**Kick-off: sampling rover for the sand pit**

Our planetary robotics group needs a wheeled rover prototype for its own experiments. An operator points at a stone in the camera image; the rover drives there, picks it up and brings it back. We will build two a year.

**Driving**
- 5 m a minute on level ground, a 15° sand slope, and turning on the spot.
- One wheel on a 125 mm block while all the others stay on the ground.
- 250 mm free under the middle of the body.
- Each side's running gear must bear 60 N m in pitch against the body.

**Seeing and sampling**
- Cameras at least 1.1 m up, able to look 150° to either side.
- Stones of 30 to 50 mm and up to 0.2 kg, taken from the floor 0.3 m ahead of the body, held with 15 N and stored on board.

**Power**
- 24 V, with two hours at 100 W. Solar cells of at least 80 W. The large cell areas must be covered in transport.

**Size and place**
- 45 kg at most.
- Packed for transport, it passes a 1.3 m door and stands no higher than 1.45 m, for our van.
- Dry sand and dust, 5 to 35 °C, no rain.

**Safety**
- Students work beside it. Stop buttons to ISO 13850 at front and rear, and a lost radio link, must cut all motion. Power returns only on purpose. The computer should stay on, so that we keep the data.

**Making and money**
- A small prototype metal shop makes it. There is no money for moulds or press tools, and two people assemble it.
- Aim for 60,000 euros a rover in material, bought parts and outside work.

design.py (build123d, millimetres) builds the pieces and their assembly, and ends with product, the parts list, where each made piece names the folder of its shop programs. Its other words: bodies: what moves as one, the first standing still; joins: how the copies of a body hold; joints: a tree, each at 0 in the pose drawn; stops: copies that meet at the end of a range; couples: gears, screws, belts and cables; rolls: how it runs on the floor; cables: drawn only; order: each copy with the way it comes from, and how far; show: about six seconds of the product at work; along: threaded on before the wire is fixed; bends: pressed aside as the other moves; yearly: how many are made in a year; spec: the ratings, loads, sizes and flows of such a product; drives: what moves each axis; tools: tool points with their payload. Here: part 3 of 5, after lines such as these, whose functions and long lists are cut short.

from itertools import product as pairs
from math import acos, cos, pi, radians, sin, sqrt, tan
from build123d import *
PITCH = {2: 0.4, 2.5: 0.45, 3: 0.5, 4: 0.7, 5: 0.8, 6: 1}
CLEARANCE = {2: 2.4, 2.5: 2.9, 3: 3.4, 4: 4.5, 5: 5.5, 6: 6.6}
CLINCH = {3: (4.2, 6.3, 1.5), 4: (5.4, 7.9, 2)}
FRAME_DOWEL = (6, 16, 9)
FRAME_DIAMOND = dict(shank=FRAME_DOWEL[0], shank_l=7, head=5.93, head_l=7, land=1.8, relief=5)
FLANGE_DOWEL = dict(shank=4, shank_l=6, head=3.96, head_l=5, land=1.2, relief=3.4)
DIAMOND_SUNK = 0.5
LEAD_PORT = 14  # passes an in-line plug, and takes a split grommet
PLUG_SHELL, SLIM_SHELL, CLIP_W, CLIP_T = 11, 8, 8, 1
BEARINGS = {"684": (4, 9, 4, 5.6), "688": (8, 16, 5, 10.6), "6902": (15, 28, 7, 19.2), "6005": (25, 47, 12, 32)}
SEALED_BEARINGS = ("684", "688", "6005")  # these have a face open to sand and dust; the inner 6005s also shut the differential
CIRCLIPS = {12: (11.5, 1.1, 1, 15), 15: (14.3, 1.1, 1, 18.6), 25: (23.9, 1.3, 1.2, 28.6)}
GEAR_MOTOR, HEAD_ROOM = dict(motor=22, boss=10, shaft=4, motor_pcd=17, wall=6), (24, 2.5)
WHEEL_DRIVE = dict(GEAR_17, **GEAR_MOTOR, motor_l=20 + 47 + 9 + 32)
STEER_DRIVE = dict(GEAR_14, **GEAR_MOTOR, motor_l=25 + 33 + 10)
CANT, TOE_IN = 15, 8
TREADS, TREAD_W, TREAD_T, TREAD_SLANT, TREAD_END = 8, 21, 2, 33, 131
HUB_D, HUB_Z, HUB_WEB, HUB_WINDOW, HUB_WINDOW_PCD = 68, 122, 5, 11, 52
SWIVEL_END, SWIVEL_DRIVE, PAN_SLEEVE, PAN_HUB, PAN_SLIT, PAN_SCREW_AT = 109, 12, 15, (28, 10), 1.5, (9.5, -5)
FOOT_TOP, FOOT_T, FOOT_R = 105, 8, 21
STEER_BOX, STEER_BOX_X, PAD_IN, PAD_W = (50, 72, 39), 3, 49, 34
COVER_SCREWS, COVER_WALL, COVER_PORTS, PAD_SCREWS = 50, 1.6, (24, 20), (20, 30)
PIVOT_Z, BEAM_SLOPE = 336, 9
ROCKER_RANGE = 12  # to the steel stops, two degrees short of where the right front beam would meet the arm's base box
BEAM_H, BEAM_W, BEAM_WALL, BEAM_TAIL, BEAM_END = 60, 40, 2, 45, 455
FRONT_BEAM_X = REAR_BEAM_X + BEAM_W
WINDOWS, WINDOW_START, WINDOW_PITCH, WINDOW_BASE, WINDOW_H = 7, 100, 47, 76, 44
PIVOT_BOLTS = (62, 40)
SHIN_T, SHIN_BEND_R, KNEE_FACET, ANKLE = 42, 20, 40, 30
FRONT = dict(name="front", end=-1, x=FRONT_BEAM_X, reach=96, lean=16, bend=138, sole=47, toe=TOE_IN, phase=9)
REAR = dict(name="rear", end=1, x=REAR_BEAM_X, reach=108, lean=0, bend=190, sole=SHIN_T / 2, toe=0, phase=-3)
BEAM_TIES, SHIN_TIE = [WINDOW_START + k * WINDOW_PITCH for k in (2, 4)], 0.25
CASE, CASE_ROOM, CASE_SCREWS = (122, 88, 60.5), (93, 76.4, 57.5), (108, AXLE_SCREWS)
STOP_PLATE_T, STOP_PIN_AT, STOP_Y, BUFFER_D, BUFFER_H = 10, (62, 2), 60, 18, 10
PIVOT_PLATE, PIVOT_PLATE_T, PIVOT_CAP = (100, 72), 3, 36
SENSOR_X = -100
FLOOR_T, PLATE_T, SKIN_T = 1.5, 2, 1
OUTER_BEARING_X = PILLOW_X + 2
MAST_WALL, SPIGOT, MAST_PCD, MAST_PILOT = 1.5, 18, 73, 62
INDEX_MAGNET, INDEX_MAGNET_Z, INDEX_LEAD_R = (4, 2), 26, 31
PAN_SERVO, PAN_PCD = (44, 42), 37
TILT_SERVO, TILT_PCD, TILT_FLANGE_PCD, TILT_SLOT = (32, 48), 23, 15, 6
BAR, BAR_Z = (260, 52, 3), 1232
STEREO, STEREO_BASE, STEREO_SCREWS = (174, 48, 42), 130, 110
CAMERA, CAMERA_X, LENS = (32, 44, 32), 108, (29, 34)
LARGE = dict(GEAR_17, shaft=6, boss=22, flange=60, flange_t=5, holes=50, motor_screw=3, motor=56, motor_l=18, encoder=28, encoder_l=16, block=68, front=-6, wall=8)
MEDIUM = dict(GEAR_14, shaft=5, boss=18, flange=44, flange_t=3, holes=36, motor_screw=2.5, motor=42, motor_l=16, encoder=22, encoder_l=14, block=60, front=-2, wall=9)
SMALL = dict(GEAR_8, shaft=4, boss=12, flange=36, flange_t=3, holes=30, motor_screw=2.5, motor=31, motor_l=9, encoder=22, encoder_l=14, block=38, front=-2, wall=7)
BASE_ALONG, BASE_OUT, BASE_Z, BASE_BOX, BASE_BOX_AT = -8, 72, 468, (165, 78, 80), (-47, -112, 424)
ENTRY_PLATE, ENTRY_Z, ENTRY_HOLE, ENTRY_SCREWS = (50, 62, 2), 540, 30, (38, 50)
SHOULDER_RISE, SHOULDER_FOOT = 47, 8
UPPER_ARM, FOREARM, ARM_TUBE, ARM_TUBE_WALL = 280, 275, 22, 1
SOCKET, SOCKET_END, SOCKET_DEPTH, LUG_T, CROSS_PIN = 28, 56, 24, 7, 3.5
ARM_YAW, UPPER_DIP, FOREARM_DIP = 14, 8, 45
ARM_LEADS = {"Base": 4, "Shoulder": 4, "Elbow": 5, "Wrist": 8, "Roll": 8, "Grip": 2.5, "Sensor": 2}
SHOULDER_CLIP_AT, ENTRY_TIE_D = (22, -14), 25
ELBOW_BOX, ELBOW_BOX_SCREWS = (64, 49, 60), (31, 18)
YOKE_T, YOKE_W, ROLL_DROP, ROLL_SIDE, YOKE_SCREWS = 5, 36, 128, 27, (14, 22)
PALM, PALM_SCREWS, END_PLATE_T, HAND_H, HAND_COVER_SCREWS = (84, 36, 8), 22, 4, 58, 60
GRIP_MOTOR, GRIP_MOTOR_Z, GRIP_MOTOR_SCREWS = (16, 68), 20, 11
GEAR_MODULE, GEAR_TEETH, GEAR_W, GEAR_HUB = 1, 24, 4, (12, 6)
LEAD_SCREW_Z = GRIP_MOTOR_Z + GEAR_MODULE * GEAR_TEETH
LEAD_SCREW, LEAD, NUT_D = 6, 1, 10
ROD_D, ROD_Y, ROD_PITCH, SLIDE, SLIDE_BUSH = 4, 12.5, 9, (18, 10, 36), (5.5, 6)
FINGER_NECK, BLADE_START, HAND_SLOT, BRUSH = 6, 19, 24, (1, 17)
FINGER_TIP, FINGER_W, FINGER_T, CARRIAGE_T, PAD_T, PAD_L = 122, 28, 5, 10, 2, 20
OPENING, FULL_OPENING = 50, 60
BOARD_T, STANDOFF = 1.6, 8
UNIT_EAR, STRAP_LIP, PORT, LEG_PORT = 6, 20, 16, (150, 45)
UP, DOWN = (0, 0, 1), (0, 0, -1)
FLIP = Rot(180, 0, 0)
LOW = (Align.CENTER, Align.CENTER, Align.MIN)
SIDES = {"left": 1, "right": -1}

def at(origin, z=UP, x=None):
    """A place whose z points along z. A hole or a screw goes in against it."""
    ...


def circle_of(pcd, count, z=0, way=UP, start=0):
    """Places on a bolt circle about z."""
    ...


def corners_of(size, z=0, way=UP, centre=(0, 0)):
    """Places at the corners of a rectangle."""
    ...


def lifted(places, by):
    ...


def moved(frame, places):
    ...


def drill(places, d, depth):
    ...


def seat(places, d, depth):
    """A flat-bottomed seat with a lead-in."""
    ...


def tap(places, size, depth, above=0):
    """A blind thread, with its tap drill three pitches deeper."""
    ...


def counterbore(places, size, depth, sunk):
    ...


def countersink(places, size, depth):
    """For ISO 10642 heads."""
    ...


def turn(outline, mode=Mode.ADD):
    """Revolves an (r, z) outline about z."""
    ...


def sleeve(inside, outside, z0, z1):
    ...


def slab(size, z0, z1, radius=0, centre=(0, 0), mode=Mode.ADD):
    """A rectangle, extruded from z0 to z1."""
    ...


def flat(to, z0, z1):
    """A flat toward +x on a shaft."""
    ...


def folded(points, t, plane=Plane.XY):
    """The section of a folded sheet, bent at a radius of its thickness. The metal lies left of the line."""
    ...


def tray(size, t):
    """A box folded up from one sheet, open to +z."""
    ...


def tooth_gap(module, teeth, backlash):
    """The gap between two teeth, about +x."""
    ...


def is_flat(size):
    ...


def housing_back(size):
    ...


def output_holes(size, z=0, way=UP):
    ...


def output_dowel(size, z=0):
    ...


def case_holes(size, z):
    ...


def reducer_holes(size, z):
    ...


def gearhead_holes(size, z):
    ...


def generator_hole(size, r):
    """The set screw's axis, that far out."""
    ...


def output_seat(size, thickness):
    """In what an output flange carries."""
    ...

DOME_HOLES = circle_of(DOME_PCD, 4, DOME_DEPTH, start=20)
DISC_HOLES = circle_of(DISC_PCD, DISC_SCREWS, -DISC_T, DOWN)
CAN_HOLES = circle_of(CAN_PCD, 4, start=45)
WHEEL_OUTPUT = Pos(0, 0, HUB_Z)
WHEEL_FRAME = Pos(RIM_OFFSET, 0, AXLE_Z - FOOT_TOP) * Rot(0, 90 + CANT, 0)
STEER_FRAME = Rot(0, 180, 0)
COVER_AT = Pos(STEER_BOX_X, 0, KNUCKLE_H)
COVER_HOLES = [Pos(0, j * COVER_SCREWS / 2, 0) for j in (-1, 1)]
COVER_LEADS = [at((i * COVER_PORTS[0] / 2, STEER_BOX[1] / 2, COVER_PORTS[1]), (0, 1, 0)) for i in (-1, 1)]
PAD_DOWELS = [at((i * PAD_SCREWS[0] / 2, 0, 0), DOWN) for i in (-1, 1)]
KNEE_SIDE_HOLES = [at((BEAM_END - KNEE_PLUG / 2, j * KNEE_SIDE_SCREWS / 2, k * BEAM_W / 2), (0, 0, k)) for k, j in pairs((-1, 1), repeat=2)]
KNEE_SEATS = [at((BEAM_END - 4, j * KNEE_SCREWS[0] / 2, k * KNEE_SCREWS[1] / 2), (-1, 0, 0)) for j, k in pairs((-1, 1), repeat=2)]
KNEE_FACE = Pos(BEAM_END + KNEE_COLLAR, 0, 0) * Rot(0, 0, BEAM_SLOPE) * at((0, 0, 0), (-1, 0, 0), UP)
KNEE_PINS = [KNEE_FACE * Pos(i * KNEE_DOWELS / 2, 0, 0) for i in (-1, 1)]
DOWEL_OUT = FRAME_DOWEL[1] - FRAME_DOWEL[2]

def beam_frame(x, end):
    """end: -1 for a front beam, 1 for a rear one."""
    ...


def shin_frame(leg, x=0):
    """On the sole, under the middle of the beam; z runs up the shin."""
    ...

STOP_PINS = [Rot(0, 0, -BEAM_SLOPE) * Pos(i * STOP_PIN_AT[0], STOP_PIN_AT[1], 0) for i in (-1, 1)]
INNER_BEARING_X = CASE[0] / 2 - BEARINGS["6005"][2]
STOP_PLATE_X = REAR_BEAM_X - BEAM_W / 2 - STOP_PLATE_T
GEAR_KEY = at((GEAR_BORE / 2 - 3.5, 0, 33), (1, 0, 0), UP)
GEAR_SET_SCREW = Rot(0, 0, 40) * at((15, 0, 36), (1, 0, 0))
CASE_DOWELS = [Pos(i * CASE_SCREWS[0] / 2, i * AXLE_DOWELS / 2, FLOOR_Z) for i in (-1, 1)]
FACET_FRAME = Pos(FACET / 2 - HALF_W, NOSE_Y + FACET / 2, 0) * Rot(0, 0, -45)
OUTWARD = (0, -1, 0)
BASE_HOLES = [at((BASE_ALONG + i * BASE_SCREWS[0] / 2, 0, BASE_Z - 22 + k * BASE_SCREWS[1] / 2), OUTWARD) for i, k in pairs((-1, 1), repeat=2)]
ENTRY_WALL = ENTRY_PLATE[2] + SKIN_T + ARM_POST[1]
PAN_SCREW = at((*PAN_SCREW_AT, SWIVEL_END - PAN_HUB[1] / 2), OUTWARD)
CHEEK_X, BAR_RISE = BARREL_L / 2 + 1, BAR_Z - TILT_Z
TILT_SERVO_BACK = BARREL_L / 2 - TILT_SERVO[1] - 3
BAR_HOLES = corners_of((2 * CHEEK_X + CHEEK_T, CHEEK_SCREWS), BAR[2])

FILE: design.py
STEREO_HOLES = [at((i * STEREO_SCREWS / 2, 4, 0), DOWN) for i in (-1, 1)]
CAMERA_HOLES = [Pos(0, j * 10, 0) for j in (-1, 1)]


def make_camera_bar():
    with BuildPart() as bar:
        slab(BAR, 0, BAR[2], 4)
        countersink(BAR_HOLES, 3, BAR[2])
        drill(STEREO_HOLES, CLEARANCE[4], BAR[2])
        drill([Pos(i * CAMERA_X, 0, BAR[2]) * hole for i in (-1, 1) for hole in CAMERA_HOLES], CLEARANCE[3], BAR[2])
    return bar.part


STEREO_LENSES = [at((i * STEREO_BASE / 2, 4 - STEREO[1] / 2, STEREO[2] / 2), OUTWARD) for i in (-1, 1)]
STEREO_LAMP = at((-10, 4 - STEREO[1] / 2, STEREO[2] / 2), OUTWARD)


def make_stereo_camera():
    with BuildPart() as camera:
        slab(STEREO, 0, STEREO[2], 6, (0, 4))
        fillet(camera.edges().group_by(Axis.Z)[-1], 2)
        drill(STEREO_LENSES, 16, 4)
        drill([STEREO_LAMP], 5, 4)
        drill(STEREO_HOLES, 4, 8)
    return camera.part


def make_insert(d):
    """A lens or a lamp of the stereo camera."""
    with BuildPart() as insert:
        turn([(0, -4), (d / 2, -4), (d / 2, -1), (d / 4, -0.3), (0, -0.2)])
    return insert.part


def make_camera():
    """Hangs under the bar and looks toward -y."""
    with BuildPart() as camera:
        slab(CAMERA, -CAMERA[2], 0, 2)
        front = at((0, -CAMERA[1] / 2, -CAMERA[2] / 2 - 1), OUTWARD)
        with Locations(front):
            Cylinder(LENS[0] / 2 - 2, LENS[1], align=LOW)
        with Locations(*[front * Pos(0, 0, z) for z in (6, LENS[1] - 12)]):
            Cylinder(LENS[0] / 2, 12, align=LOW)
        drill([front * Pos(0, 0, LENS[1])], LENS[0] - 7, 3)
        drill(CAMERA_HOLES, 3, 6)
    return camera.part


# ---------------------------------------------------------------- arm joints

def motor_holes(size, z):
    return corners_of((size["holes"], size["holes"]), z, DOWN)


def make_ultrasonic_motor(size):
    back = housing_back(size)
    body = back - size["flange_t"] - size["motor_l"]
    with BuildPart() as motor:
        slab((size["flange"], size["flange"]), back - size["flange_t"], back, 3)
        turn([(0, body), (size["motor"] / 2 - 1, body), (size["motor"] / 2, body + 1), (size["motor"] / 2, back), (size["boss"] / 2 - 0.02, back), (size["boss"] / 2 - 0.02, back + 2), (0, back + 2)])
        drill([Pos(0, 0, back + 2)], size["shaft"] + 0.04, 10)
        drill(motor_holes(size, back - size["flange_t"]), CLEARANCE[size["motor_screw"]], size["flange_t"])
    return motor.part

def motor_middle(size):
    return housing_back(size) - size["flange_t"] - size["motor_l"] / 2


def encoder_end(size):
    return housing_back(size) - size["flange_t"] - size["motor_l"] - size["encoder_l"]


def make_encoder(size):
    with BuildPart() as encoder:
        with Locations((0, 0, encoder_end(size))):
            Cylinder(size["encoder"] / 2, size["encoder_l"], align=LOW)
        chamfer(encoder.edges().sort_by(Axis.Z)[0], 1)
    return encoder.part


def joint_seats(size):
    """In a housing: the reducer's seat from the front, the motor's pilot and screws from behind."""
    back, front = housing_back(size), size["front"]
    seat([Pos(0, 0, front)], size["case"] + 0.04, size["case_l"] + front)
    seat([at((0, 0, back), DOWN)], size["boss"], size["wall"])
    if is_flat(size):
        drill(case_holes(size, -size["case_l"]), 3, size["wall"])
    else:
        counterbore(reducer_holes(size, back), size["back_screw"], size["wall"], size["back_screw"] + 0.5)
    tap(motor_holes(size, back), size["motor_screw"], 6 if size is MEDIUM else 7)


PIN_X = SOCKET_END - SOCKET_DEPTH / 2


def tube_socket(z):
    """For an arm tube that comes from +x, with room for the glue; a spring pin through both keeps the joints' axes parallel."""
    seat([at((SOCKET_END, 0, z), (1, 0, 0))], ARM_TUBE + 0.2, SOCKET_DEPTH)
    drill([Pos(PIN_X, 0, z + SOCKET / 2)], CROSS_PIN, 2 * SOCKET)


BASE_FRAME = Pos(BASE_ALONG, -BASE_OUT, BASE_Z)
BASE_BOX_HOLES = [at((BASE_ALONG + i * 15, BASE_BOX_AT[1], BASE_Z - 22), OUTWARD) for i in (-1, 1)]
BASE_BOX_FRAME = at(BASE_BOX_AT, (0, 1, 0), (1, 0, 0))
# From the base's output to the shoulder's: its z is level and points to the rover's left, and its y is up
SHOULDER_FRAME = at((-SOCKET / 2, 0, SHOULDER_RISE), (1, 0, 0), (0, 1, 0))
SHOULDER_CLIP = at((LARGE["block"] / 2, *SHOULDER_CLIP_AT), (1, 0, 0), DOWN)
HOUSING_MIDDLE = (housing_back(SMALL) - 2) / 2


def make_base_housing():
    """Reaches from the body's facet to the base box's front."""
    front = BASE_BOX_AT[1] + SKIN_T + BASE_OUT
    with BuildPart() as housing:
        slab((LARGE["block"], BASE_OUT - front), housing_back(LARGE), LARGE["front"], 3, (0, (BASE_OUT + front) / 2))
        slab((LARGE["block"] - 12, 22), housing_back(LARGE), LARGE["front"], 6.5, (0, 46), Mode.SUBTRACT)  # way for the leads
        joint_seats(LARGE)
        tap([place * FLIP for place in moved(BASE_FRAME.inverse(), BASE_HOLES)], 5, 10)
        tap(lifted(moved(BASE_FRAME.inverse(), BASE_BOX_HOLES), -SKIN_T), 3, 7)
    return housing.part


def make_base_box():
    """The black box round the arm's base, open toward the body."""
    size, back = (BASE_BOX[0], BASE_BOX[2], BASE_BOX[1]), BASE_BOX_FRAME.inverse()
    with BuildPart() as box:
        tray(size, SKIN_T)
        drill(moved(back, BASE_BOX_HOLES), CLEARANCE[3], SKIN_T)
        with BuildSketch(Plane(back * BASE_FRAME)):
            with Locations((0, BASE_OUT / 2)):
                SlotCenterToCenter(BASE_OUT, LARGE["case"] + 6, rotation=90)
        extrude(amount=-10, mode=Mode.SUBTRACT)
    return box.part


def make_shoulder_housing():
    half, back = LARGE["block"] / 2, housing_back(LARGE)
    foot = SHOULDER_FRAME.inverse()
    with BuildPart() as housing:
        with BuildSketch(Plane.XY.offset(back)) as outline:
            with Locations((0, half)):
                Rectangle(LARGE["block"], half + SHOULDER_RISE, align=(Align.CENTER, Align.MAX))
            fillet(outline.vertices().group_by(Axis.Y)[-1], 6)
        extrude(amount=LARGE["front"] - back)
        slab((LARGE["out"] + 2, SHOULDER_FOOT), LARGE["front"], SOCKET / 2 + LARGE["out"] / 2, centre=(0, SHOULDER_FOOT / 2 - SHOULDER_RISE))
        joint_seats(LARGE)
        tap([SHOULDER_CLIP], 3, 7)
        with Locations(foot):
            output_seat(LARGE, SHOULDER_FOOT)
    return housing.part


def make_lug(size):
    """Sits on an output flange and takes an arm tube."""
    hub = size["out"]
    with BuildPart() as lug:
        with BuildSketch() as outline:
            Circle(hub / 2)
            Rectangle(SOCKET_END, SOCKET, align=(Align.MIN, Align.CENTER))
            fillet([v for v in outline.vertices() if 1 < v.X < hub / 2 and abs(v.Y) > 1], 9)
        extrude(amount=LUG_T)
        slab((SOCKET_DEPTH + 4, SOCKET), LUG_T, SOCKET, centre=(SOCKET_END - SOCKET_DEPTH / 2 - 2, 0))
        output_seat(size, LUG_T)
        tube_socket(SOCKET / 2)
    return lug.part


def make_shoulder_lug():
    return make_lug(LARGE)


def make_elbow_lug():
    return make_lug(MEDIUM)


def make_arm_tube(link):
    length = link - 2 * (SOCKET_END - SOCKET_DEPTH)
    with BuildPart() as tube:
        sleeve(ARM_TUBE - 2 * ARM_TUBE_WALL, ARM_TUBE, 0, length)
        drill([at((0, ARM_TUBE / 2, z), (0, 1, 0)) for z in (SOCKET_DEPTH / 2, length - SOCKET_DEPTH / 2)], CROSS_PIN, ARM_TUBE)
    return tube.part


def make_upper_arm_tube():
    return make_arm_tube(UPPER_ARM)


def make_forearm_tube():
    return make_arm_tube(FOREARM)


ELBOW_BOX_HOLES = [at((ELBOW_BOX_SCREWS[0], j * ELBOW_BOX_SCREWS[1] / 2, housing_back(MEDIUM)), DOWN) for j in (-1, 1)]
ELBOW_PORT = at((ELBOW_BOX[0] - ELBOW_BOX[1] / 2, 0, motor_middle(MEDIUM)), (1, 0, 0))


def tube_housing(size, corner):
    half, back = size["block"] / 2, housing_back(size)
    with BuildSketch(Plane.XY.offset(back)) as outline:
        Polygon((-half, -half), (half - corner, -half), (SOCKET_END, -SOCKET / 2), (SOCKET_END, SOCKET / 2), (half - corner, half), (-half, half), align=None)
        fillet(outline.vertices().group_by(Axis.X)[0], corner)
    extrude(outline.sketch, size["front"] - back, dir=UP)
    joint_seats(size)
    tube_socket(HOUSING_MIDDLE)


def make_elbow_housing():
    with BuildPart() as housing:
        tube_housing(MEDIUM, 14)
        tap(ELBOW_BOX_HOLES, 2.5, 6)
    return housing.part


def make_forearm_housing():
    """At the wrist's end of the forearm."""
    with BuildPart() as housing:
        tube_housing(SMALL, 4)
    return housing.part


def make_elbow_cover():
    """The light box over the elbow's motor and encoder."""
    back, centre = housing_back(MEDIUM), (ELBOW_BOX[0] / 2 - ELBOW_BOX[1] / 2, 0)
    end, holes = back - ELBOW_BOX[2], lifted(ELBOW_BOX_HOLES, ELBOW_BOX[2])
    with BuildPart() as cover:
        slab(ELBOW_BOX, end, back, 2, centre)
        slab([size - 2 * COVER_WALL for size in ELBOW_BOX], end + COVER_WALL, back, 1, centre, Mode.SUBTRACT)
        with Locations(*holes):
            Cylinder(4.2, ELBOW_BOX[2], align=(Align.CENTER, Align.CENTER, Align.MAX))
        counterbore(holes, 2.5, ELBOW_BOX[2], ELBOW_BOX[2] - 4)
        drill([ELBOW_PORT], LEAD_PORT, COVER_WALL)
    return cover.part


# From the wrist's output, whose x runs down the hand, to the roll joint's
ROLL_FRAME = at((ROLL_DROP, 0, -ROLL_SIDE), (1, 0, 0), (0, 1, 0))
YOKE_HOLES = corners_of(YOKE_SCREWS, YOKE_T, centre=(ROLL_DROP + HOUSING_MIDDLE, 0))
# The middle of the rail on each side of the yoke's window: the hand's plugs are tied on them, and the roll motor's lead is clipped behind one
YOKE_WINDOW = ROLL_DROP / 2 - 6
YOKE_RAILS = {lead: at((YOKE_WINDOW, j * 3 * YOKE_W / 8, 0), (1, 0, 0), (0, 1, 0)) for lead, j in (("Grip", -1), ("Sensor", 1))}
ROLL_CLIP = at(YOKE_RAILS["Sensor"].position, DOWN, (0, 1, 0))


def make_wrist_yoke():
    with BuildPart() as yoke:
        with BuildSketch():
            Circle(YOKE_W / 2)
            Rectangle(ROLL_DROP - 2, YOKE_W, align=(Align.MIN, Align.CENTER))
            with Locations((YOKE_WINDOW, 0)):
                SlotOverall(ROLL_DROP / 2, YOKE_W / 2, mode=Mode.SUBTRACT)
        extrude(amount=YOKE_T)
        output_seat(SMALL, YOKE_T)
        drill(YOKE_HOLES, CLEARANCE[3], YOKE_T)
        drill([ROLL_CLIP], 3, YOKE_T)
    return yoke.part


def make_roll_housing():
    half = SMALL["block"] / 2
    with BuildPart() as housing:
        slab((SMALL["block"], half + ROLL_SIDE), housing_back(SMALL), -2, 3, (0, (ROLL_SIDE - half) / 2))
        joint_seats(SMALL)
        tap(lifted(moved(ROLL_FRAME.inverse(), YOKE_HOLES), -YOKE_T), 3, 6)
    return housing.part


# ---------------------------------------------------------------- hand: z runs down it from the roll flange, and the fingers slide along x

PALM_ENDS = {i: at((i * PALM[0] / 2, 0, 0), (i, 0, 0), UP) for i in (-1, 1)}  # an end plate's x runs down the hand
END_HOLES = [Pos(PALM[2] / 2, j * PALM_SCREWS / 2, 0) for j in (-1, 1)]
GRIP_MOTOR_HOLES = [Pos(GRIP_MOTOR_Z, j * GRIP_MOTOR_SCREWS / 2, 0) for j in (-1, 1)]
PALM_SIDES = {j: at((0, j * PALM[1] / 2, 0), (0, j, 0), UP) for j in (-1, 1)}
HAND_COVER_HOLES = [Pos(PALM[2] / 2, j * HAND_COVER_SCREWS / 2, 0) for j in (-1, 1)]
HAND_COVER_T, GEAR_GAP, GUARD_H = 0.8, 2.5, 15
HAND_CLIPS = {lead: PALM_SIDES[1] * hole * Rot(0, 0, angle) for lead, hole, angle in zip(YOKE_RAILS, lifted(HAND_COVER_HOLES, HAND_COVER_T), (-90, 90))}
GUARD_HOLES = [Pos((GRIP_MOTOR_Z + LEAD_SCREW_Z) / 2, j * (PALM[1] / 2 - 4), END_PLATE_T) for j in (-1, 1)]
SLIDE_RODS = [Pos(i * ROD_PITCH / 2, ROD_Y, 0) for i in (-1, 1)]
RODS = corners_of((ROD_PITCH, 2 * ROD_Y))


def make_palm():
    with BuildPart() as palm:
        slab(PALM, 0, PALM[2])
        drill([Pos(0, 0, PALM[2])], SMALL["pilot"], PALM[2])
        counterbore(output_holes(SMALL, PALM[2]), 3, PALM[2], 3.2)
        tap([end * hole for end in PALM_ENDS.values() for hole in END_HOLES], 3, 7)
        tap([side * hole for side in PALM_SIDES.values() for hole in HAND_COVER_HOLES], 2.5, 6)
    return palm.part


def end_plate():
    t = END_PLATE_T
    slab((HAND_H, PALM[1]), 0, t, 2, (HAND_H / 2, 0))
    drill(lifted(END_HOLES, t), CLEARANCE[3], t)
    drill([Pos(LEAD_SCREW_Z, 0, t)], BEARINGS["684"][1], t)
    drill(moved(Pos(LEAD_SCREW_Z, 0, t), RODS), ROD_D, t)


def make_end_plate():
    """At the gears' end of the hand."""
    t = END_PLATE_T
    with BuildPart() as plate:
        end_plate()
        drill([Pos(GRIP_MOTOR_Z, 0, t)], 6, t)
        drill(lifted(GRIP_MOTOR_HOLES, t), CLEARANCE[2], t)
        drill(GUARD_HOLES, 2.5, t)
    return plate.part


def make_lead_plate():
    """At the other end, where the motor's lead comes out with its plug."""
    with BuildPart() as plate:
        end_plate()
        drill([Pos(GRIP_MOTOR_Z, 0, END_PLATE_T)], LEAD_PORT, END_PLATE_T)
    return plate.part


def make_gear_guard():
    """Keeps sand and fingers out of the two gears."""
    room, holes = GEAR_MODULE * (GEAR_TEETH + 2) + 2, lifted(GUARD_HOLES, GUARD_H)
    with BuildPart() as guard:
        for wall, mode in ((COVER_WALL, Mode.ADD), (0, Mode.SUBTRACT)):
            with BuildSketch(Plane.XY.offset(END_PLATE_T)):
                with Locations(((GRIP_MOTOR_Z + LEAD_SCREW_Z) / 2, 0)):
                    SlotCenterToCenter(LEAD_SCREW_Z - GRIP_MOTOR_Z, room + 2 * wall)
            extrude(amount=GUARD_H - COVER_WALL + wall, mode=mode)
        with Locations(*GUARD_HOLES):
            Cylinder(4, GUARD_H, align=LOW)
        counterbore(holes, 2.5, GUARD_H, GUARD_H - 4)
    return guard.part


def make_hand_cover():
    """Shuts one side of the hand and, up to the fingers' slot, its underside."""
    with BuildPart() as cover:
        line = [(0, 0), (HAND_H, 0), (HAND_H, (HAND_SLOT - PALM[1]) / 2)]
        extrude(folded(line, HAND_COVER_T, Plane.XZ), PALM[0] / 2 + END_PLATE_T, both=True)
        drill(lifted(HAND_COVER_HOLES, HAND_COVER_T), CLEARANCE[2.5], HAND_COVER_T)
    return cover.part


def make_brush_strip():
    """Two of them meet over the slot. Drawn as it sits, parted by the necks of the fingers."""
    x, tip = HAND_H + HAND_COVER_T + BRUSH[0] / 2, 0.05 - PALM[1] / 2
    with BuildPart() as strip:
        slab((BRUSH[0], PALM[0] + 2 * END_PLATE_T), tip, tip + BRUSH[1], centre=(x, 0))
        for j in (-1, 1):
            slab((2 * BRUSH[0], CARRIAGE_T), tip, (FINGER_NECK - PALM[1]) / 2, centre=(x, j * (OPENING / 2 + PAD_T + CARRIAGE_T / 2)), mode=Mode.SUBTRACT)
    return strip.part


WINDOW_ROOT = BLADE_START + 6
SENSOR_AT = (WINDOW_ROOT + 7, 3 * FINGER_W / 8)


def make_finger():
    """x runs down the hand from the lead screw; z runs outward from the face that carries the pad."""
    length, half = FINGER_TIP - LEAD_SCREW_Z, SLIDE[0] / 2
    side = [(half, FINGER_NECK / 2), (BLADE_START, FINGER_NECK / 2), (BLADE_START, FINGER_W / 2), (length, FINGER_W / 2)]
    near, far, window_end = -NUT_D / 2 - 2, ROD_Y + SLIDE[1] / 2, length - PAD_L - 3
    with BuildPart() as finger:
        with BuildSketch() as blade:
            Polygon((-half, near), (half, near), *[(x, -y) for x, y in side], *side[::-1], (half, far), (-half, far), align=None)
            fillet(blade.vertices().group_by(Axis.X)[-1], 7)
            fillet([v for v in blade.vertices() if abs(v.Y) < FINGER_NECK / 2 + 0.1], 2.8)
            with Locations(((WINDOW_ROOT + window_end) / 2, 0)):
                RectangleRounded(window_end - WINDOW_ROOT, FINGER_W / 2, 4, mode=Mode.SUBTRACT)
        extrude(amount=CARRIAGE_T)
        slab((length, FINGER_W), FINGER_T, CARRIAGE_T, centre=(BLADE_START + 3 + length / 2, 0), mode=Mode.SUBTRACT)
        slab(SLIDE, CARRIAGE_T - SLIDE[2], 0, centre=(0, ROD_Y))
        drill([Pos(0, 0, CARRIAGE_T)], NUT_D, CARRIAGE_T)
        drill(lifted(SLIDE_RODS, CARRIAGE_T), SLIDE_BUSH[0], SLIDE[2])
    return finger.part


def make_finger_pad():
    with BuildPart() as pad:
        slab((PAD_L, FINGER_W), -PAD_T, 0, 7, (FINGER_TIP - LEAD_SCREW_Z - PAD_L / 2, 0))
    return pad.part


def make_finger_sensor():
    """Beside the root of the window, where the blade bends most: 15 N on the pad strains it by 135 millionths."""
    with BuildPart() as sensor:
        slab((10, 6), FINGER_T, FINGER_T + 2, 1, SENSOR_AT)
    return sensor.part


def make_lead_screw():
    half, end = PALM[0] / 2, PALM[0] / 2 + END_PLATE_T + GEAR_GAP + GEAR_W + GEAR_HUB[1]
    with BuildPart() as screw:
        turn([(0, -half - END_PLATE_T), (2, -half - END_PLATE_T), (2, -half), (LEAD_SCREW / 2 - 0.5, -half), (LEAD_SCREW / 2, 0.5 - half),
              (LEAD_SCREW / 2, half - 0.5), (LEAD_SCREW / 2 - 0.5, half), (2, half), (2, end), (0, end)])
        flat(1.5, end - GEAR_HUB[1], end)
    return screw.part


def make_grip_motor():
    with BuildPart() as motor:
        turn([(0, -GRIP_MOTOR[1]), (GRIP_MOTOR[0] / 2, -GRIP_MOTOR[1]), (GRIP_MOTOR[0] / 2, 0), (2.98, 0), (2.98, 1.5), (0, 1.5)])
        drill([Pos(0, 0, 1.5)], 4.04, 8)
        drill([Pos(0, j * GRIP_MOTOR_SCREWS / 2, 0) for j in (-1, 1)], 2, 4)
    return motor.part


def make_grip_motor_shaft():
    end = END_PLATE_T + GEAR_GAP + GEAR_W + GEAR_HUB[1]
    with BuildPart() as shaft:
        turn([(0, -6.45), (2, -6.45), (2, end), (0, end)])
        flat(1.5, end - GEAR_HUB[1], end)
    return shaft.part


SET_SCREW_AT = at((GEAR_HUB[0] / 2, 0, GEAR_W + GEAR_HUB[1] / 2), (1, 0, 0))
GEAR_BACKLASH = 0.08


def make_grip_gear():
    tip = GEAR_MODULE * (GEAR_TEETH / 2 + 1)
    with BuildPart() as gear:
        turn([(2, 0), (tip, 0), (tip, GEAR_W), (GEAR_HUB[0] / 2, GEAR_W), (GEAR_HUB[0] / 2, GEAR_W + GEAR_HUB[1]), (2, GEAR_W + GEAR_HUB[1])])
        gap = tooth_gap(GEAR_MODULE, GEAR_TEETH, GEAR_BACKLASH)
        extrude([gap.rotate(Axis.Z, 360 * (k + 0.5) / GEAR_TEETH) for k in range(GEAR_TEETH)], GEAR_W, dir=UP, mode=Mode.SUBTRACT)
        drill([SET_SCREW_AT], 3, GEAR_HUB[0] / 2)
    return gear.part


# ---------------------------------------------------------------- what is made and what is bought

AL, SHEET, STRONG, STAINLESS = "aluminium 6061-T6", "aluminium 5052-H32", "aluminium 7075-T6", "stainless steel 420"
BRIGHT, BLACK = "aluminium", "black paint"
PIECES, PLACES, BODIES, JOINS, JOINTS, COUPLES, DRIVES, STOPS, WHEELS, BENDS = {}, {}, {"chassis": []}, [], [], [], [], [], [], []


def made(material, finish, *names, **more):
    for name in names:
        PIECES[name] = {"folder": name.lower().replace(" ", "_"), "material": material, "finish": finish, **more}


def bought(name, what, finish=None, grams=None, material=None, **more):
    known = {"bought": what, "finish": finish, "grams": grams, "material": material, **more}
    PIECES[name] = {word: value for word, value in known.items() if value is not None}


def threads(places, size, depth, male=False, pitch=None):
    return [{"male": male, "d": size, "pitch": pitch or PITCH[size], "from": tuple(p.position), "to": tuple((p * Pos(0, 0, -depth)).position)} for p in places]


made(SHEET, BRIGHT, "Wheel dome", "Nose panel", "Side panel", "Rear panel", "Upper end", "Upper side", "Bin bracket", "Sample bin", "Battery strap", "Control channel")
made(SHEET, "#2456a4 anodised aluminium", "Wheel disc")
made(SHEET, BLACK, "Base box", "Entry plate", "Hand cover")
made(AL, BRIGHT, "Dome doubler", "Rim ring", "Wheel hub", "Swivel spacer", "Foot", "Beam", "Pivot plug", "Knee plug",
     "Left front shin", "Right front shin", "Left rear shin", "Right rear shin", "Pivot plate", "Pivot cap", "Rocker spacer",
     "Differential case", "Pillow block", "Floor", "Sill", "Cross rib", "Top plate", "Body post", "Deck post", "Arm post", "Deck frame", "Wing frame", "Tail frame", "Flap frame",
     "Mast foot", "Lower mast", "Upper mast", "Mast cap", "Neck", "Tilt barrel", "Drive cheek", "Bearing cheek", "Camera bar", "Wrist yoke",
     "Mast root", "Mast clamp", "Deck bearer", "Battery hatch")
made(AL, "#1c1c1e anodised aluminium", "Motor can", "Knuckle", "Mast coupling", "Upper arm tube", "Forearm tube", "Shoulder lug", "Elbow lug", "Palm", "End plate", "Lead plate", "Finger")
made(STRONG, BRIGHT, "Rocker shaft", "Stop plate", "Base housing", "Shoulder housing", "Elbow housing", "Forearm housing", "Roll housing")
made(STAINLESS, "stainless steel", "Idler pin")  # the bar comes quenched and tempered
made("phosphor bronze", "bronze", "Idler bush")
made("brass C360", "brass", "Grip gear")
made("PA12", "#3c4048 plastic", "Left tread", "Right tread")
made("PA12", "#b9b6ab plastic", "Steering cover", "Elbow cover")
made("PA12", "white plastic", "Switch bar")
made("PA12", "black plastic", "Bin liner", "Gear guard", "Stop box")
made("felt", "dark grey felt", "Wheel seal")
made("rubber NBR", "black rubber", "Finger pad")
made("FR4", "green", "Drive board", "Head board", "Power board", "Switch board")

for number, ring in pairs(BEARINGS, ("Inner", "Outer")):
    if number in SEALED_BEARINGS:
        bought(f"{ring} ring {number}", "sealed ball bearing {}-2RS, {} x {} x {}".format(number, *BEARINGS[number]), "steel", material="bearing steel 100Cr6")
    else:
        bought(f"{ring} ring {number}", f"BEARING {number}")
for shaft in CIRCLIPS:
    bought(f"Circlip {shaft}", f"circlip DIN 471 {shaft} x {CIRCLIPS[shaft][2]}", "blackened steel", material="spring steel", flexible=True)
bought("Swivel seal", "lip seal 18 x 26 x 4", "black rubber", 2, "rubber NBR")
bought("Gear key", "parallel key DIN 6885 A 6 x 6 x 20", "steel", material="steel C45")
bought("Leg key", "parallel key DIN 6885 A 8 x 7 x 70", "steel", material="steel C45")
bought("Stop pin", "hardened dowel pin ISO 8734 10 x 45", "steel", material="bearing steel 100Cr6")
bought("Guide rod", "hardened and ground shaft 4 h6 x 92", "steel", material="bearing steel 100Cr6")
bought("Slide bush", "dry-running polymer bush 4 x 5.5 x 6, friction under 0.2", "#d8c878 plastic", material="acetal (POM)")
bought("Brush strip", "self-adhesive brush strip, 17 wide", "black plastic", material="PA6", flexible=True)
bought("Cross pin", f"spring pin ISO 8752 {CROSS_PIN} x {SOCKET}", "blackened steel", material="spring steel")
bought("Frame dowel", "ISO2338 {}x{}".format(*FRAME_DOWEL))
for name, size in (("Diamond pin", FRAME_DIAMOND), ("Flange dowel", FLANGE_DOWEL)):
    bought(name, "hardened diamond locating pin, shank {shank} m6 x {shank_l}, head {head} x {head_l} with lands of {land}".format(**size), "steel", material="tool steel O1")
bought("Wing rest", "self-adhesive polyurethane bumper strip 60 x 10 x 5", "light grey rubber", material="TPU")
for size in CLINCH:
    bought(f"Clinch nut M{size}", f"CLINCH M{size}")
bought("Beam cap", "ribbed plug for box section 60 x 40 x 2", "light grey plastic", material="HDPE")
bought("Battery foam", "self-adhesive foam sheet, 3 thick", "black rubber", 5, "foam")
bought("Standoff", f"STANDOFF M3x{STANDOFF}")
bought("Board spacer", "nylon spacer 3.2 x 6 x 3", "white plastic", material="PA6")
bought("Buffer", "polyurethane buffer ring 18 x 10 x 10, 90 Shore A", "black rubber", material="rubber")
bought("Rest button", "hardened rest button DIN 6321 A 10 x 8", "steel", material="tool steel O1")
bought("Side gear", "steel mitre gear, module 2.5, 20 teeth, bore 18 with keyway and M4 hole", "blackened steel", material="steel C45", threads=threads([GEAR_SET_SCREW], 4, 6))
bought("Idler gear", "steel mitre gear, module 2.5, 20 teeth, bore 15", "blackened steel", material="steel C45")
bought("Magnet ring", "magnet ring 25 x 36 x 6, two poles", "dark grey plastic", 15)
bought("Index magnet", "MAGNET {}x{}".format(*INDEX_MAGNET))
bought("Index sensor", "Hall proximity sensor 3.3 V", "black plastic", 5)
bought("Angle sensor", "Hall angle sensor 3.3 V with pulse-width output", "black plastic", 8)

MULTI_TURN = "5 V RS-485 multi-turn absolute encoder that counts without power"
for stem, size, motor, grams in (("Wheel", WHEEL_DRIVE, "gear motor 22 mm, 24 V 20 W, 6.6:1, with 500-line encoder and power-off brake", 185),
                                 ("Steering", STEER_DRIVE, "gear motor 22 mm, 24 V 10 W, 16:1, with " + MULTI_TURN, 130)):
    bought(f"{stem} motor", motor, BLACK, grams, threads=threads(gearhead_holes(size, housing_back(size)), 2, 5.5))
    bought(f"{stem} motor shaft", motor, "steel", 2)
PAN_MOTOR, TILT_MOTOR = [f"geared servo {size} mm, 24 V 5 W, 200:1, with a 5 V RS-485 absolute encoder on its {output}"
                         for size, output in ((PAN_SERVO[0], "hollow shaft with clamp hub"), (TILT_SERVO[0], "flange"))]
bought("Pan servo", PAN_MOTOR, BLACK, 150)
bought("Pan output", PAN_MOTOR, "steel", 55, threads=threads(lifted([PAN_SCREW], PAN_SCREW_AT[1] - PAN_SLIT / 2), 4, 9))
bought("Tilt servo", TILT_MOTOR, BLACK, 110, threads=threads(circle_of(TILT_PCD, 4, TILT_SERVO_BACK, DOWN, 45), 3, 7))
bought("Tilt flange", TILT_MOTOR, BRIGHT, 15, threads=threads(circle_of(TILT_FLANGE_PCD, 4, CHEEK_X, start=45), 3, 7))

# Gear units: size, ratio, the average and the repeated peak torque that they bear in N m, and grams of case, output and wave generator
REDUCERS = {"Wheel": (WHEEL_DRIVE, 100, 27, 37, (270, 160, 30)), "Steering": (STEER_DRIVE, 80, 7.7, 16, (215, 115, 20)),
            "Large": (LARGE, 50, 18, 23, (270, 160, 30)), "Elbow": (MEDIUM, 80, 7.7, 16, (215, 115, 20)),
            "Wrist": (SMALL, 100, 3.3, 4.8, (55, 25, 5)), "Roll": (SMALL, 50, 2.3, 3.3, (55, 25, 5))}
for kind, (size, ratio, average, peak, grams) in REDUCERS.items():
    unit = f"{'flat ' * is_flat(size)}strain wave reducer {size['case']} mm, {ratio}:1, {average} N m average, {peak} N m peak, with sealed cross roller output bearing"
    bought(f"{kind} reducer", unit, "steel", grams[0], threads=None if is_flat(size) else threads(reducer_holes(size, -size["case_l"]), size["back_screw"], 8))
    bought(f"{kind} reducer output", unit, "steel", grams[1], threads=threads(output_holes(size), size["out_screw"], 10))
    bought(f"{kind} wave generator", unit, "steel", grams[2], threads=threads(generator_hole(size, size["generator"] / 2), 3, (size["generator"] - size["shaft"] + 1) / 2))
# Ultrasonic motors: stator's diameter, rated torque in N m (they stall and hold at twice that), and grams of motor and shaft
for stem, size, stator, rated, grams in (("Large", LARGE, 60, 0.5, (254, 6)), ("Medium", MEDIUM, 40, 0.15, (86, 4)), ("Small", SMALL, 30, 0.05, (31, 2))):
    motor = f"ultrasonic motor {stator} mm, {rated} N m rated, with {MULTI_TURN}"
    bought(f"{stem} ultrasonic motor", motor, BRIGHT, grams[0])
    bought(f"{stem} motor rotor", motor, "steel", grams[1])
    bought(f"{stem} encoder", motor, "light grey plastic" if size is LARGE else "black plastic", size["encoder"] // 2)
GRIP_MOTOR_NAME, LEAD_SCREW_NAME = "gear motor 16 mm, 24 V 4.5 W, 29:1, 0.09 N m, with encoder", "right and left lead screw 6 x 1 with two bronze nuts"
bought("Grip motor", GRIP_MOTOR_NAME, "steel", 65, threads=threads([Pos(0, j * GRIP_MOTOR_SCREWS / 2, 0) for j in (-1, 1)], 2, 4))
bought("Grip motor shaft", GRIP_MOTOR_NAME, "steel", 3)
bought("Lead screw", LEAD_SCREW_NAME, "steel", 20)
bought("Lead nut", LEAD_SCREW_NAME, "bronze", 4)

for kind, torque in (("Wing", 3), ("Flap", 0.6)):
    for leaf, grams in (("fixed", 20), ("moving", 17)):
        bought(f"{kind} {leaf} leaf", f"torque hinge 40 x 37, {torque} N m", "stainless steel", grams)
for name, bore_d, hole, wall in (("Floor", PORT - 4, PORT, FLOOR_T), ("Top", PORT - 4, PORT, PLATE_T), ("Mast", PORT - 4, PORT, MAST_WALL), ("Entry", ENTRY_HOLE - 4, ENTRY_HOLE, ENTRY_WALL)):
    bought(f"{name} grommet", f"open grommet {bore_d} for a hole of {hole} in a wall of {wall}", "black rubber", material="rubber")
for name, wall in (("Hand", END_PLATE_T), ("Cover", COVER_WALL), ("Nose", SKIN_T)):
    bought(f"{name} grommet", f"split grommet for a hole of {LEAD_PORT} in a wall of {wall}", "black rubber", material="rubber")
bought("Vent edging", "rubber edging for sheet of 1", "black rubber", material="rubber")
for name, finish in (("Beam", "white"), ("Mast", "light grey"), *((name, "black") for name in ("Shin", "Arm", "Relief", "Entry", "Wrist", "Finger"))):
    bought(f"{name} tie", "cable tie 4.6 wide", f"{finish} plastic", material="PA6", flexible=True)
for name in ("Shoulder", "Roll", "Grip", "Sensor"):
    bought(f"{name} clip", f"nylon P-clip, cable clamp for a lead of {ARM_LEADS[name]}", "black plastic", material="PA6")
# In-line plugs differ in shell, poles or key, so that none mates with another kind of circuit, and no ultrasonic motor with another's driver
bought("Leg plug", f"sealed keyed in-line plug and socket, shell {PLUG_SHELL}, 8 poles, 5 A", "white plastic", 5)
bought("Steering plug", f"sealed keyed in-line plug and socket, shell {SLIM_SHELL}, 6 poles, 2 A", "white plastic", 4)
bought("Head plug", "keyed in-line plug and socket, 6 poles, 3 A", "black plastic", 5)
for name, key in zip(ARM_LEADS, "ABCDE"):
    bought(f"{name} plug", f"shielded in-line plug and socket, shell {PLUG_SHELL}, key {key}, 10 poles, 150 V 2 A", "black plastic", 5)
bought("Grip plug", f"in-line plug and socket, shell {SLIM_SHELL}, key A, 6 poles, 2 A", "black plastic", 4)
bought("Sensor plug", f"in-line plug and socket, shell {SLIM_SHELL}, key B, 3 poles, 2 A", "black plastic", 4)
bought("Battery plug", f"keyed in-line plug and socket, shell {PLUG_SHELL}, 2 poles, 30 A", "#c9a227 plastic", 7)
bought("Charge plug", f"keyed in-line plug and socket, shell {SLIM_SHELL}, 2 poles, 10 A", "#c9a227 plastic", 4)
bought("Finger sensor", "full-bridge strain gauge sensor 3.3 V with switching output", "black plastic", material="PC")
for name, watts, grams in (("Deck", 32, 380), ("Wing", 20, 230), ("Tail", 11, 130), ("Left flap", 4, 45), ("Right flap", 4, 45)):
    bought(f"{name} cells", f"solar laminate 34 V {watts} W with blocking diode", "#22242b plastic", grams)
STEREO_CAMERA = "stereo camera 12 V 3 W with lenses and status lamp"
bought("Stereo camera", STEREO_CAMERA, "#c79a22 paint", 340, threads=threads(STEREO_HOLES, 4, 8))
bought("Stereo lens", STEREO_CAMERA, "black plastic", 3)
bought("Status lamp", STEREO_CAMERA, "#ff5a2a plastic", material="PC")
bought("Camera", "camera 12 V 2 W with lens", BLACK, 95, threads=threads(CAMERA_HOLES, 3, 6))
bought("Battery", "lithium battery 24 V 10 Ah with 25 A protection board and thermistor", "#2a4f9a plastic", 1650)
bought("Charger", "solar charge controller for 24 V lithium, 5 A, with fuse", BLACK, 180)
bought("Inertial unit", "inertial measurement unit 5 V", "#b02a20 paint", 30)
bought("Computer", "fanless computer 12 V 15 W with CAN", "dark grey paint", 520)
bought("Radio", "wireless LAN bridge 5 V 2 W with watchdog output", "light grey plastic", 50)
bought("Antenna", "self-adhesive 2.4 GHz patch antenna for metal walls", "black plastic", 12)
bought("Motor driver", "two-phase ultrasonic motor driver 24 V 1 A with CAN and RS-485 encoder input", "dark grey paint", 105)
bought("Button", "push button 12 x 12, 24 V 50 mA", "black plastic", 2)
bought("Stop button", "latching emergency stop button 22 mm, two break contacts, 24 V 3 A", "#c0281e plastic", 45, threads=threads([Location()], 22, 12, True, 1))
bought("Stop button nut", "panel nut M22 x 1", "black plastic", 4, threads=threads([Pos(0, 0, 5)], 22, 5, pitch=1))
bought("Main switch", "snap-in rocker switch 37 x 21, 24 V 20 A", "black plastic", 25)
bought("Safety relay", "two-channel safety relay 24 V 2 W with monitored reset, three 8 A paths of two force-guided contacts each, and status output", "#c9a227 plastic", 200)
bought("Reset button", "panel push button 12 mm, 24 V 1 A", "#2456a4 plastic", 6, threads=threads([Location()], 12, 8, True, 1))
bought("Reset button nut", "panel nut M12 x 1", "steel", 2, threads=threads([Pos(0, 0, 3)], 12, 3, pitch=1))
bought("Bench socket", "JACK 5.5x2.1")
bought("Bench socket nut", "panel nut M8 x 1", "steel", 1, threads=threads([Pos(0, 0, 2)], 8, 2, pitch=1))
bought("Service socket", "round socket M12, 4 poles", "steel", 12, threads=threads([Location()], 12, 8, True, 1))
bought("Service socket nut", "panel nut M12 x 1", "steel", 2, threads=threads([Pos(0, 0, 3)], 12, 3, pitch=1))


# ---------------------------------------------------------------- where each copy lies, and the order of assembly

def way_of(place, way=UP):
    return tuple(round(v, 6) for v in (place * Pos(*way)).position - place.position)


class Bench:
    """The steps that build one group. Places are given in its frame, and a way in the frame of the place."""

    def __init__(self, name, body="chassis", frame=Location()):
        self.name, self.body, self.frame, self.steps = name, body, frame, []

    def copy(self, piece, place=Location(), body=None):
        PLACES.setdefault(piece, []).append(self.frame * place)
        name = f"{piece}-{len(PLACES[piece])}"
        BODIES.setdefault(body or self.body, []).append(name)
        return name

    def step(self, names, place=Location(), way=UP, travel=60, **more):
        self.steps.append({"put": names, "from": way_of(self.frame * place, way), "travel": travel, **more})

    def put(self, piece, place=Location(), way=UP, travel=60, body=None, join=None):
        name = self.copy(piece, place, body)
        self.step([name], place, way, travel)
        if join:
            JOINS.append([name, *join])
        return name

    def tie(self, piece, place, *held, body=None):
        name = self.copy(piece, place, body)
        self.steps.append({"put": [name], "in_place": "tied"})
        JOINS.extend([name, other, "tie"] for other in held)

    def clip(self, lead, place, *screw):
        self.put(f"{lead} clip", place, travel=20)
        self.screws(*screw, lifted([place], 2 * CLIP_T))

    def unit(self, pieces, place=Location(), way=UP, travel=60):
        """The parts of one bought unit, as (piece, body)."""
        names = [self.copy(piece, place, body) for piece, body in pieces]
        self.step(names, place, way, travel)
        return names

    def bearing(self, number, place, inner_body, outer_body, way=UP, travel=60):
        return self.unit([(f"Inner ring {number}", inner_body), (f"Outer ring {number}", outer_body)], place, way, travel)

    def screws(self, kind, size, length, places, body=None):
        """Screws that point the same way go in together. Each is set with medium thread locker."""
        piece = f"{kind} screw M{size}x{length}"
        bought(piece, {"Cap": "ISO4762", "Button": "ISO7380", "Countersunk": "ISO10642", "Set": "ISO4026"}[kind] + f" M{size}x{length}", "zinc steel" if kind == "Button" else None)
        ways = {}
        for place in places:
            ways.setdefault(tuple(round(v, 3) + 0 for v in way_of(place)), (place, []))[1].append(self.copy(piece, place, body))
        for place, names in ways.values():
            self.step(names, place, UP, length + 12)

    def nuts(self, size, places, sheet):
        """Clinch nuts that are pressed in from one side."""
        names = [self.copy(f"Clinch nut M{size}", place) for place in places]
        self.step(names, places[0], travel=20)
        press(*((name, sheet) for name in names))

    def pressed(self, piece, places, into, depth, body=None):
        """Pins or bushes that are pressed in from one side, to that depth."""
        names = [self.copy(piece, place, body) for place in lifted(places, -depth)]
        self.step(names, places[0], travel=depth + 10)
        press(*((name, into) for name in names))

    def diamond(self, piece, size, place, toward, into):
        """A diamond pin, pressed in with its relief toward the round dowel or pilot."""
        self.pressed(piece, [at(place.position, Plane(place).z_dir, toward.position - place.position)], into, size["shank_l"] + DIAMOND_SUNK)

    def pin_pair(self, places, into, depth):
        """A round dowel, pressed to that depth, and a diamond pin."""
        first, second = places
        self.pressed("Frame dowel", [first], into, depth)
        self.diamond("Diamond pin", FRAME_DIAMOND, second, first, into)

    def dowelled(self, piece, size, output, place=Location(), way=UP, travel=60, body=None, join=None):
        """What a gear unit's output carries. Its dowel is pressed in aside, on the anvil, so that the output bearing takes no pressing force."""
        aside = Bench(f"{self.name} {piece.lower()}", body or self.body, self.frame)
        name = aside.put(piece, place, join=join)
        aside.diamond("Flange dowel", FLANGE_DOWEL, output * output_dowel(size)[0] * FLIP, output, name)
        self.take(aside, place, way, travel)
        return name

    def take(self, other, place=Location(), way=UP, travel=100):
        self.steps.append({"group": other.name, "steps": other.steps})
        self.step([f"@{other.name}"], place, way, travel)


def press(*couples):
    # Dowels and diamond pins (m6), journals (k6), spring pins, bushes, seals and clinch parts are drawn at their nominal size; their tolerance makes the fit
    JOINS.extend([a, b, "press"] for a, b in couples)


def retain(*couples):
    """Slip fits, held by retaining compound."""
    JOINS.extend([a, b, "glue"] for a, b in couples)


def joint(name, on, moves, frame, travel=None, kind="hinge", way=UP, **more):
    JOINTS.append({"name": name, "type": kind, "on": on, "moves": moves, "at": tuple(frame.position), "axis": way_of(frame, way), **({"range": travel} if travel else {}), **more})


def drive(name, by, rated, peak, speed, **more):
    DRIVES.append({"joint": name, "by": by, "rated": rated, "peak": peak, "speed": speed, **more})


def wave_generator(bench, name, kind, frame):
    """Pushed home on the motor's shaft, and set on its flat."""
    size, rotor = REDUCERS[kind][0], f"{name} rotor"
    length = 4 if is_flat(size) else 3
    generator = bench.put(f"{kind} wave generator", frame, travel=40, body=rotor)
    bench.screws("Set", 3, length, moved(frame, generator_hole(size, size["shaft"] / 2 - 0.5 + length)), rotor)
    return generator

def reducer(bench, name, kind, frame, link, output_body, generator, way=UP):
    """A gear unit in the housing that lies on the bench; link is the frame of its output, and way the axis about which that turns."""
    size, ratio = REDUCERS[kind][:2]
    rotor = f"{name} rotor"
    output = bench.copy(f"{kind} reducer output", link, output_body)
    bench.step([bench.copy(f"{kind} reducer", frame), output], frame, travel=50)
    if is_flat(size):
        bench.screws("Cap", 3, 30, moved(frame, case_holes(size, -size["face"])))
    else:
        bench.screws("Cap", size["back_screw"], 8, moved(frame, reducer_holes(size, housing_back(size) + size["back_screw"] + 0.5)))
    joint(rotor, bench.body, rotor, bench.frame * frame * Pos(0, 0, housing_back(size)), way=way)
    COUPLES.append({"follows": rotor, "drive": name, "ratio": -ratio, "between": [generator, output], "unit": True})


def gear_motor(bench, name, kind, frame):
    size = REDUCERS[kind][0]
    motor = bench.unit([(f"{kind} motor", None), (f"{kind} motor shaft", f"{name} rotor")], frame, DOWN, 130)
    bench.screws("Cap", 2, 8, moved(frame, gearhead_holes(size, -size["case_l"] - HEAD_ROOM[1])))
    return motor, wave_generator(bench, name, kind, frame)


def corner_unit(name, rocker, side, leg):
    """Foot, steering, wheel drive and wheel."""
    i = SIDES[side]
    base = Pos(i * (leg["x"] + leg["reach"]), shin_frame(leg).position.Y, FOOT_TOP) * Rot(0, 0, 90 - 90 * i)
    steered = base * Rot(0, 0, -i * leg["toe"])
    axle, knuckle_body, wheel_body = steered * WHEEL_FRAME, f"{name} knuckle", f"{name} wheel"

    corner, steering = Bench(f"{name} corner", knuckle_body, steered), f"{name} steering"
    corner.put("Knuckle")
    joint(steering, rocker, knuckle_body, steered * Pos(0, 0, 8), [limit + i * leg["toe"] for limit in (-60, 60)])
    motor, generator = gear_motor(corner, steering, "Steering", STEER_FRAME)
    # 1,280:1 at 0.53, 32 mN m/A: the bridge's 0.58 A gives the peak. The wheel's peak, 66 outboard of this axis, asks 11 N m
    drive(steering, motor, 6, 12, 15)
    reducer(corner, steering, "Steering", STEER_FRAME, Rot(0, 0, i * leg["toe"]) * FLIP, rocker, generator)  # the output stands and the case turns
    corner.frame = base
    corner.dowelled("Foot", STEER_DRIVE, FLIP, Pos(0, 0, -FOOT_T), DOWN, 20, rocker)
    corner.screws("Cap", 4, 14, output_holes(STEER_DRIVE, -FOOT_T, DOWN), rocker)

    can = Bench(f"{name} drive", knuckle_body, axle)
    can.put("Motor can")
    joint(wheel_body, knuckle_body, wheel_body, axle * Pos(0, 0, HUB_Z - 8), way=(0, 0, i))
    motor, generator = gear_motor(can, wheel_body, "Wheel", WHEEL_OUTPUT)
    # 660:1 at 0.65, 34 mN m/A: the bridge's 1.57 A gives the peak. The output bearing takes 32 of its 64 N m with half the rover's weight on one wheel
    drive(wheel_body, motor, 6, 22, 45, brake=True)
    corner.frame = axle
    corner.take(can)
    corner.screws("Cap", 4, 14, CAN_HOLES)
    reducer(corner, wheel_body, "Wheel", WHEEL_OUTPUT, WHEEL_OUTPUT, wheel_body, generator, (0, 0, i))
    corner.dowelled("Wheel hub", WHEEL_DRIVE, WHEEL_OUTPUT, travel=30, body=wheel_body)
    corner.screws("Cap", 5, 12, output_holes(WHEEL_DRIVE, HUB_Z + HUB_WEB), wheel_body)

    lid = Bench(f"{name} cover", knuckle_body, steered * COVER_AT * Rot(0, 0, 90 + 90 * i * leg["end"]))
    cover = lid.put("Steering cover")
    for port in COVER_LEADS:
        lid.put("Cover grommet", port, travel=20, join=(cover, "snap"))
    corner.frame = lid.frame
    corner.take(lid, travel=60)
    corner.screws("Cap", 3, 10, lifted(COVER_HOLES, 4))

    corner.frame = axle
    wheel = Bench(f"{name} dome", wheel_body, axle)
    dome = wheel.put("Wheel dome")
    wheel.put("Dome doubler", way=DOWN, travel=150, join=(dome, "glue"))
    wheel.put("Rim ring", way=DOWN, travel=20, join=(dome, "glue"))
    treads = [wheel.put(f"{side.capitalize()} tread", Rot(0, 0, leg["phase"] + 360 * k / TREADS), (cos(radians(CANT)), 0, sin(radians(CANT))), 30, join=(dome, "glue")) for k in range(TREADS)]
    disc = wheel.put("Wheel disc", way=DOWN, travel=20)
    wheel.put("Wheel seal", way=DOWN, travel=20, join=(disc, "glue"))
    wheel.screws("Button", 3, 5, DISC_HOLES)
    corner.take(wheel, travel=160)
    corner.screws("Button", 4, 12, DOME_HOLES, wheel_body)
    WHEELS.append([wheel_body, dome, *treads])
    return corner, base, steered


# Beside the shin: the plug of the steering's lead, and of the wheel's
LEG_PLUGS = {1: Pos(PAD_W / 2 + 17, 0, 40) * Rot(0, 22, 0), -1: Pos(-PAD_W / 2 - 11, 0, 42) * Rot(0, -8, 0)}


def slant_frame(leg, i, share):
    """In the middle of a shin's slanting part, that share of the way down from its bend; x looks outward."""
    top, low = Vector(0, 0, leg["bend"] - 4), Vector(i * (leg["reach"] - PAD_IN), 0, ANKLE - 4)
    return shin_frame(leg, i * leg["x"]) * at(top + (low - top) * share, top - low, Vector(0, i, 0).cross(top - low))


def rocker_leg(side):
    """Both beams of one side, with their knees, shins and corner units. They go on the shaft and its key one by one, and are bolted together there."""
    i, body = SIDES[side], f"{side} rocker"
    rocker, frames = Bench(f"{side} leg", body), {}
    outer = beam_frame(i * (FRONT_BEAM_X + BEAM_W / 2) - (i < 0) * PIVOT_PLATE_T, 1)
    inner = beam_frame(i * STOP_PLATE_X - (i < 0) * STOP_PLATE_T, 1)
    stop = Bench(f"{side} stop", body, inner)
    plate = stop.put("Stop plate")
    pins = [stop.put("Stop pin", pin * (Pos(0, 0, STOP_PLATE_T) * FLIP if i > 0 else Location())) for pin in STOP_PINS]
    retain(*((pin, plate) for pin in pins))
    rocker.take(stop, way=(i, 0, 0), travel=150)
    for leg in (REAR, FRONT):
        end, where = leg["end"], leg["name"]
        frame = beam_frame(i * leg["x"], end)
        knee = frame * Rot(90 + 90 * end, 0, 0)
        shin = Bench(f"{side} {where} shin", body)
        channel = shin.put(f"{side.capitalize()} {where} shin", shin_frame(leg, i * leg["x"]))
        sole = Pos(i * (leg["x"] + leg["reach"] - PAD_IN), shin_frame(leg).position.Y, FOOT_TOP)
        for dowels in (moved(knee, KNEE_PINS), moved(sole, PAD_DOWELS)):
            shin.pin_pair(dowels, channel, FRAME_DOWEL[2])
        shin.put("Knee plug", knee, way_of(KNEE_FACE), 30)
        shin.screws("Cap", 5, 20, moved(knee, KNEE_SEATS))
        beam = Bench(f"{side} {where} beam", body, frame)
        tube = beam.put("Beam")
        beam.put("Pivot plug", way=(-1, 0, 0), travel=100, join=(tube, "glue"))
        beam.put("Beam cap", at((-BEAM_TAIL, 0, 0), (-1, 0, 0), (0, 1, 0)), travel=20, join=(tube, "press"))
        beam.take(shin, way=(1, 0, 0), travel=60)
        beam.screws("Button", 4, 10, KNEE_SIDE_HOLES)
        corner, base, steered = corner_unit(f"{side} {where}", body, side, leg)
        beam.frame = base
        beam.take(corner, way=DOWN, travel=200)
        beam.screws("Cap", 5, 16, corners_of(PAD_SCREWS, -FOOT_T, DOWN, (-PAD_IN, 0)))
        rocker.take(beam, way=(i, 0, 0), travel=150)
        for x in BEAM_TIES:
            rocker.tie("Beam tie", frame * at((x, -(BEAM_H + WINDOW_H) / 4, 0), (1, 0, 0), (0, 0, -i * end)), tube)
        rocker.tie("Shin tie", slant_frame(leg, i, SHIN_TIE) * Rot(0 if i * end < 0 else 180, 0, 0), channel)
        for k, plug in LEG_PLUGS.items():
            rocker.put("Steering plug" if k > 0 else "Leg plug", slant_frame(leg, i, SHIN_TIE) * plug, (k, 0, 0), 20)  # hangs in its lead; listed with the leg
        frames[where] = (frame, base, steered)
    rocker.put("Pivot plate", outer, (0, 0, i))
    rocker.screws("Cap", 5, 90, moved(outer, corners_of(PIVOT_BOLTS, PIVOT_PLATE_T * (i > 0), (0, 0, i))))
    return rocker, pins, frames


def shaft_frame(i):
    """z outward along the rocker axle, x toward the keys."""
    return at((0, 0, PIVOT_Z), (i, 0, 0), (0, -sin(radians(BEAM_SLOPE)), cos(radians(BEAM_SLOPE))))


def rocker_axle():
    axle, gears, centre = Bench("axle"), Bench("gears"), Pos(0, 0, PIVOT_Z)
    case, sides, idlers = axle.put("Differential case", centre), {}, {}
    for where, j in (("front", -1), ("rear", 1)):
        frame = at((0, 0, PIVOT_Z), (0, j, 0), (1, 0, 0))
        idler = Bench(f"{where} idler set", f"{where} idler", frame)
        idlers[where] = idler.put("Idler gear")
        retain((idler.put("Idler bush", travel=30), idlers[where]))
        gears.take(idler, frame)
        joint(f"{where} idler", "chassis", f"{where} idler", frame * Pos(0, 0, 30))
    for side, i in SIDES.items():
        sides[side] = gears.put("Side gear", shaft_frame(i), body=f"{side} rocker")
    axle.take(gears)
    axle.pin_pair(CASE_DOWELS, case, DOWEL_OUT)
    across = at((0, 0, PIVOT_Z), (0, 1, 0))
    pin = axle.put("Idler pin", across, DOWN, 110)
    axle.put("Circlip 12", across * Pos(0, 0, CASE[1] / 2), travel=20, join=(pin, "snap"))
    for side, i in SIDES.items():
        half = Bench(f"{side} shaft", f"{side} rocker", shaft_frame(i))
        shaft = half.put("Rocker shaft")
        if i * SENSOR_X > 0:
            half.put("Magnet ring", Pos(0, 0, abs(SENSOR_X) - 3), DOWN, 100, join=(shaft, "glue"))
        half.put("Circlip 25", Pos(0, 0, CASE[0] / 2 + 0.1), DOWN, 60, join=(shaft, "snap"))
        half.put("Circlip 25", Pos(0, 0, OUTER_BEARING_X - CIRCLIPS[25][2]), UP, 150, join=(shaft, "snap"))
        inner = half.bearing("6005", Pos(0, 0, INNER_BEARING_X), None, "chassis", DOWN)
        outer = half.bearing("6005", Pos(0, 0, OUTER_BEARING_X), None, "chassis", UP, 150)
        half.put("Gear key", GEAR_KEY, travel=20, join=(shaft, "press"))
        axle.take(half, shaft_frame(i))
        block = axle.put("Pillow block", at((0, 0, PIVOT_Z), (i, 0, 0), (0, i, 0)), travel=150)
        press((inner[0], shaft), (outer[0], shaft), (inner[1], case), (outer[1], block))
        axle.screws("Set", 4, 6, [shaft_frame(i) * GEAR_SET_SCREW], f"{side} rocker")
        joint(f"{side} rocker", "chassis", f"{side} rocker", Pos(i * (OUTER_BEARING_X + 6), 0, PIVOT_Z), [-ROCKER_RANGE, ROCKER_RANGE], way=(1, 0, 0), holds_by="load")
    for where, j in (("front", -1), ("rear", 1)):
        COUPLES.append({"follows": f"{where} idler", "drive": "left rocker", "ratio": -1, "between": [idlers[where], sides["left"]]})
    COUPLES.append({"follows": "right rocker", "drive": "front idler", "ratio": 1, "between": [sides["right"], idlers["front"]]})
    return axle


def arm_joint(bench, name, kind, stem, frame, link, output_body, travel, rated, peak, speed, output_stands=False):
    """Gear unit, ultrasonic motor and encoder in the housing that lies on the bench; link is the frame of the output."""
    size, links = REDUCERS[kind][0], (bench.body, output_body)
    joint(name, *(links[::-1] if output_stands else links), bench.frame * frame * Pos(0, 0, -8), travel)
    aside = Bench(f"{name} motor", bench.body, bench.frame)
    motor = aside.unit([(f"{stem} ultrasonic motor", None), (f"{stem} motor rotor", f"{name} rotor"), (f"{stem} encoder", None)], frame)
    reducer(bench, name, kind, frame, link, output_body, wave_generator(aside, name, kind, frame), DOWN if output_stands else UP)
    bench.take(aside, frame, DOWN, 40)
    bench.screws("Cap", size["motor_screw"], size["flange_t"] + 5, moved(frame, motor_holes(size, housing_back(size) - size["flange_t"])))
    # The unit passes on 0.6 of the motor's torque. Rated lies within the motor's rating and the unit's average torque, peak within
    # the motor's stall and the unit's peak; the motor's friction holds the joint without power
    drive(name, motor[:2], rated, peak, speed)


# Along the arm, each frame has z on a joint's axis and x along the link that leaves it
ARM_BASE = FACET_FRAME * BASE_FRAME
TURRET = Pos(ARM_BASE.position) * Rot(0, 0, ARM_YAW)
SHOULDER = TURRET * SHOULDER_FRAME
UPPER_LINK = SHOULDER * Rot(0, 0, 180 + UPPER_DIP)
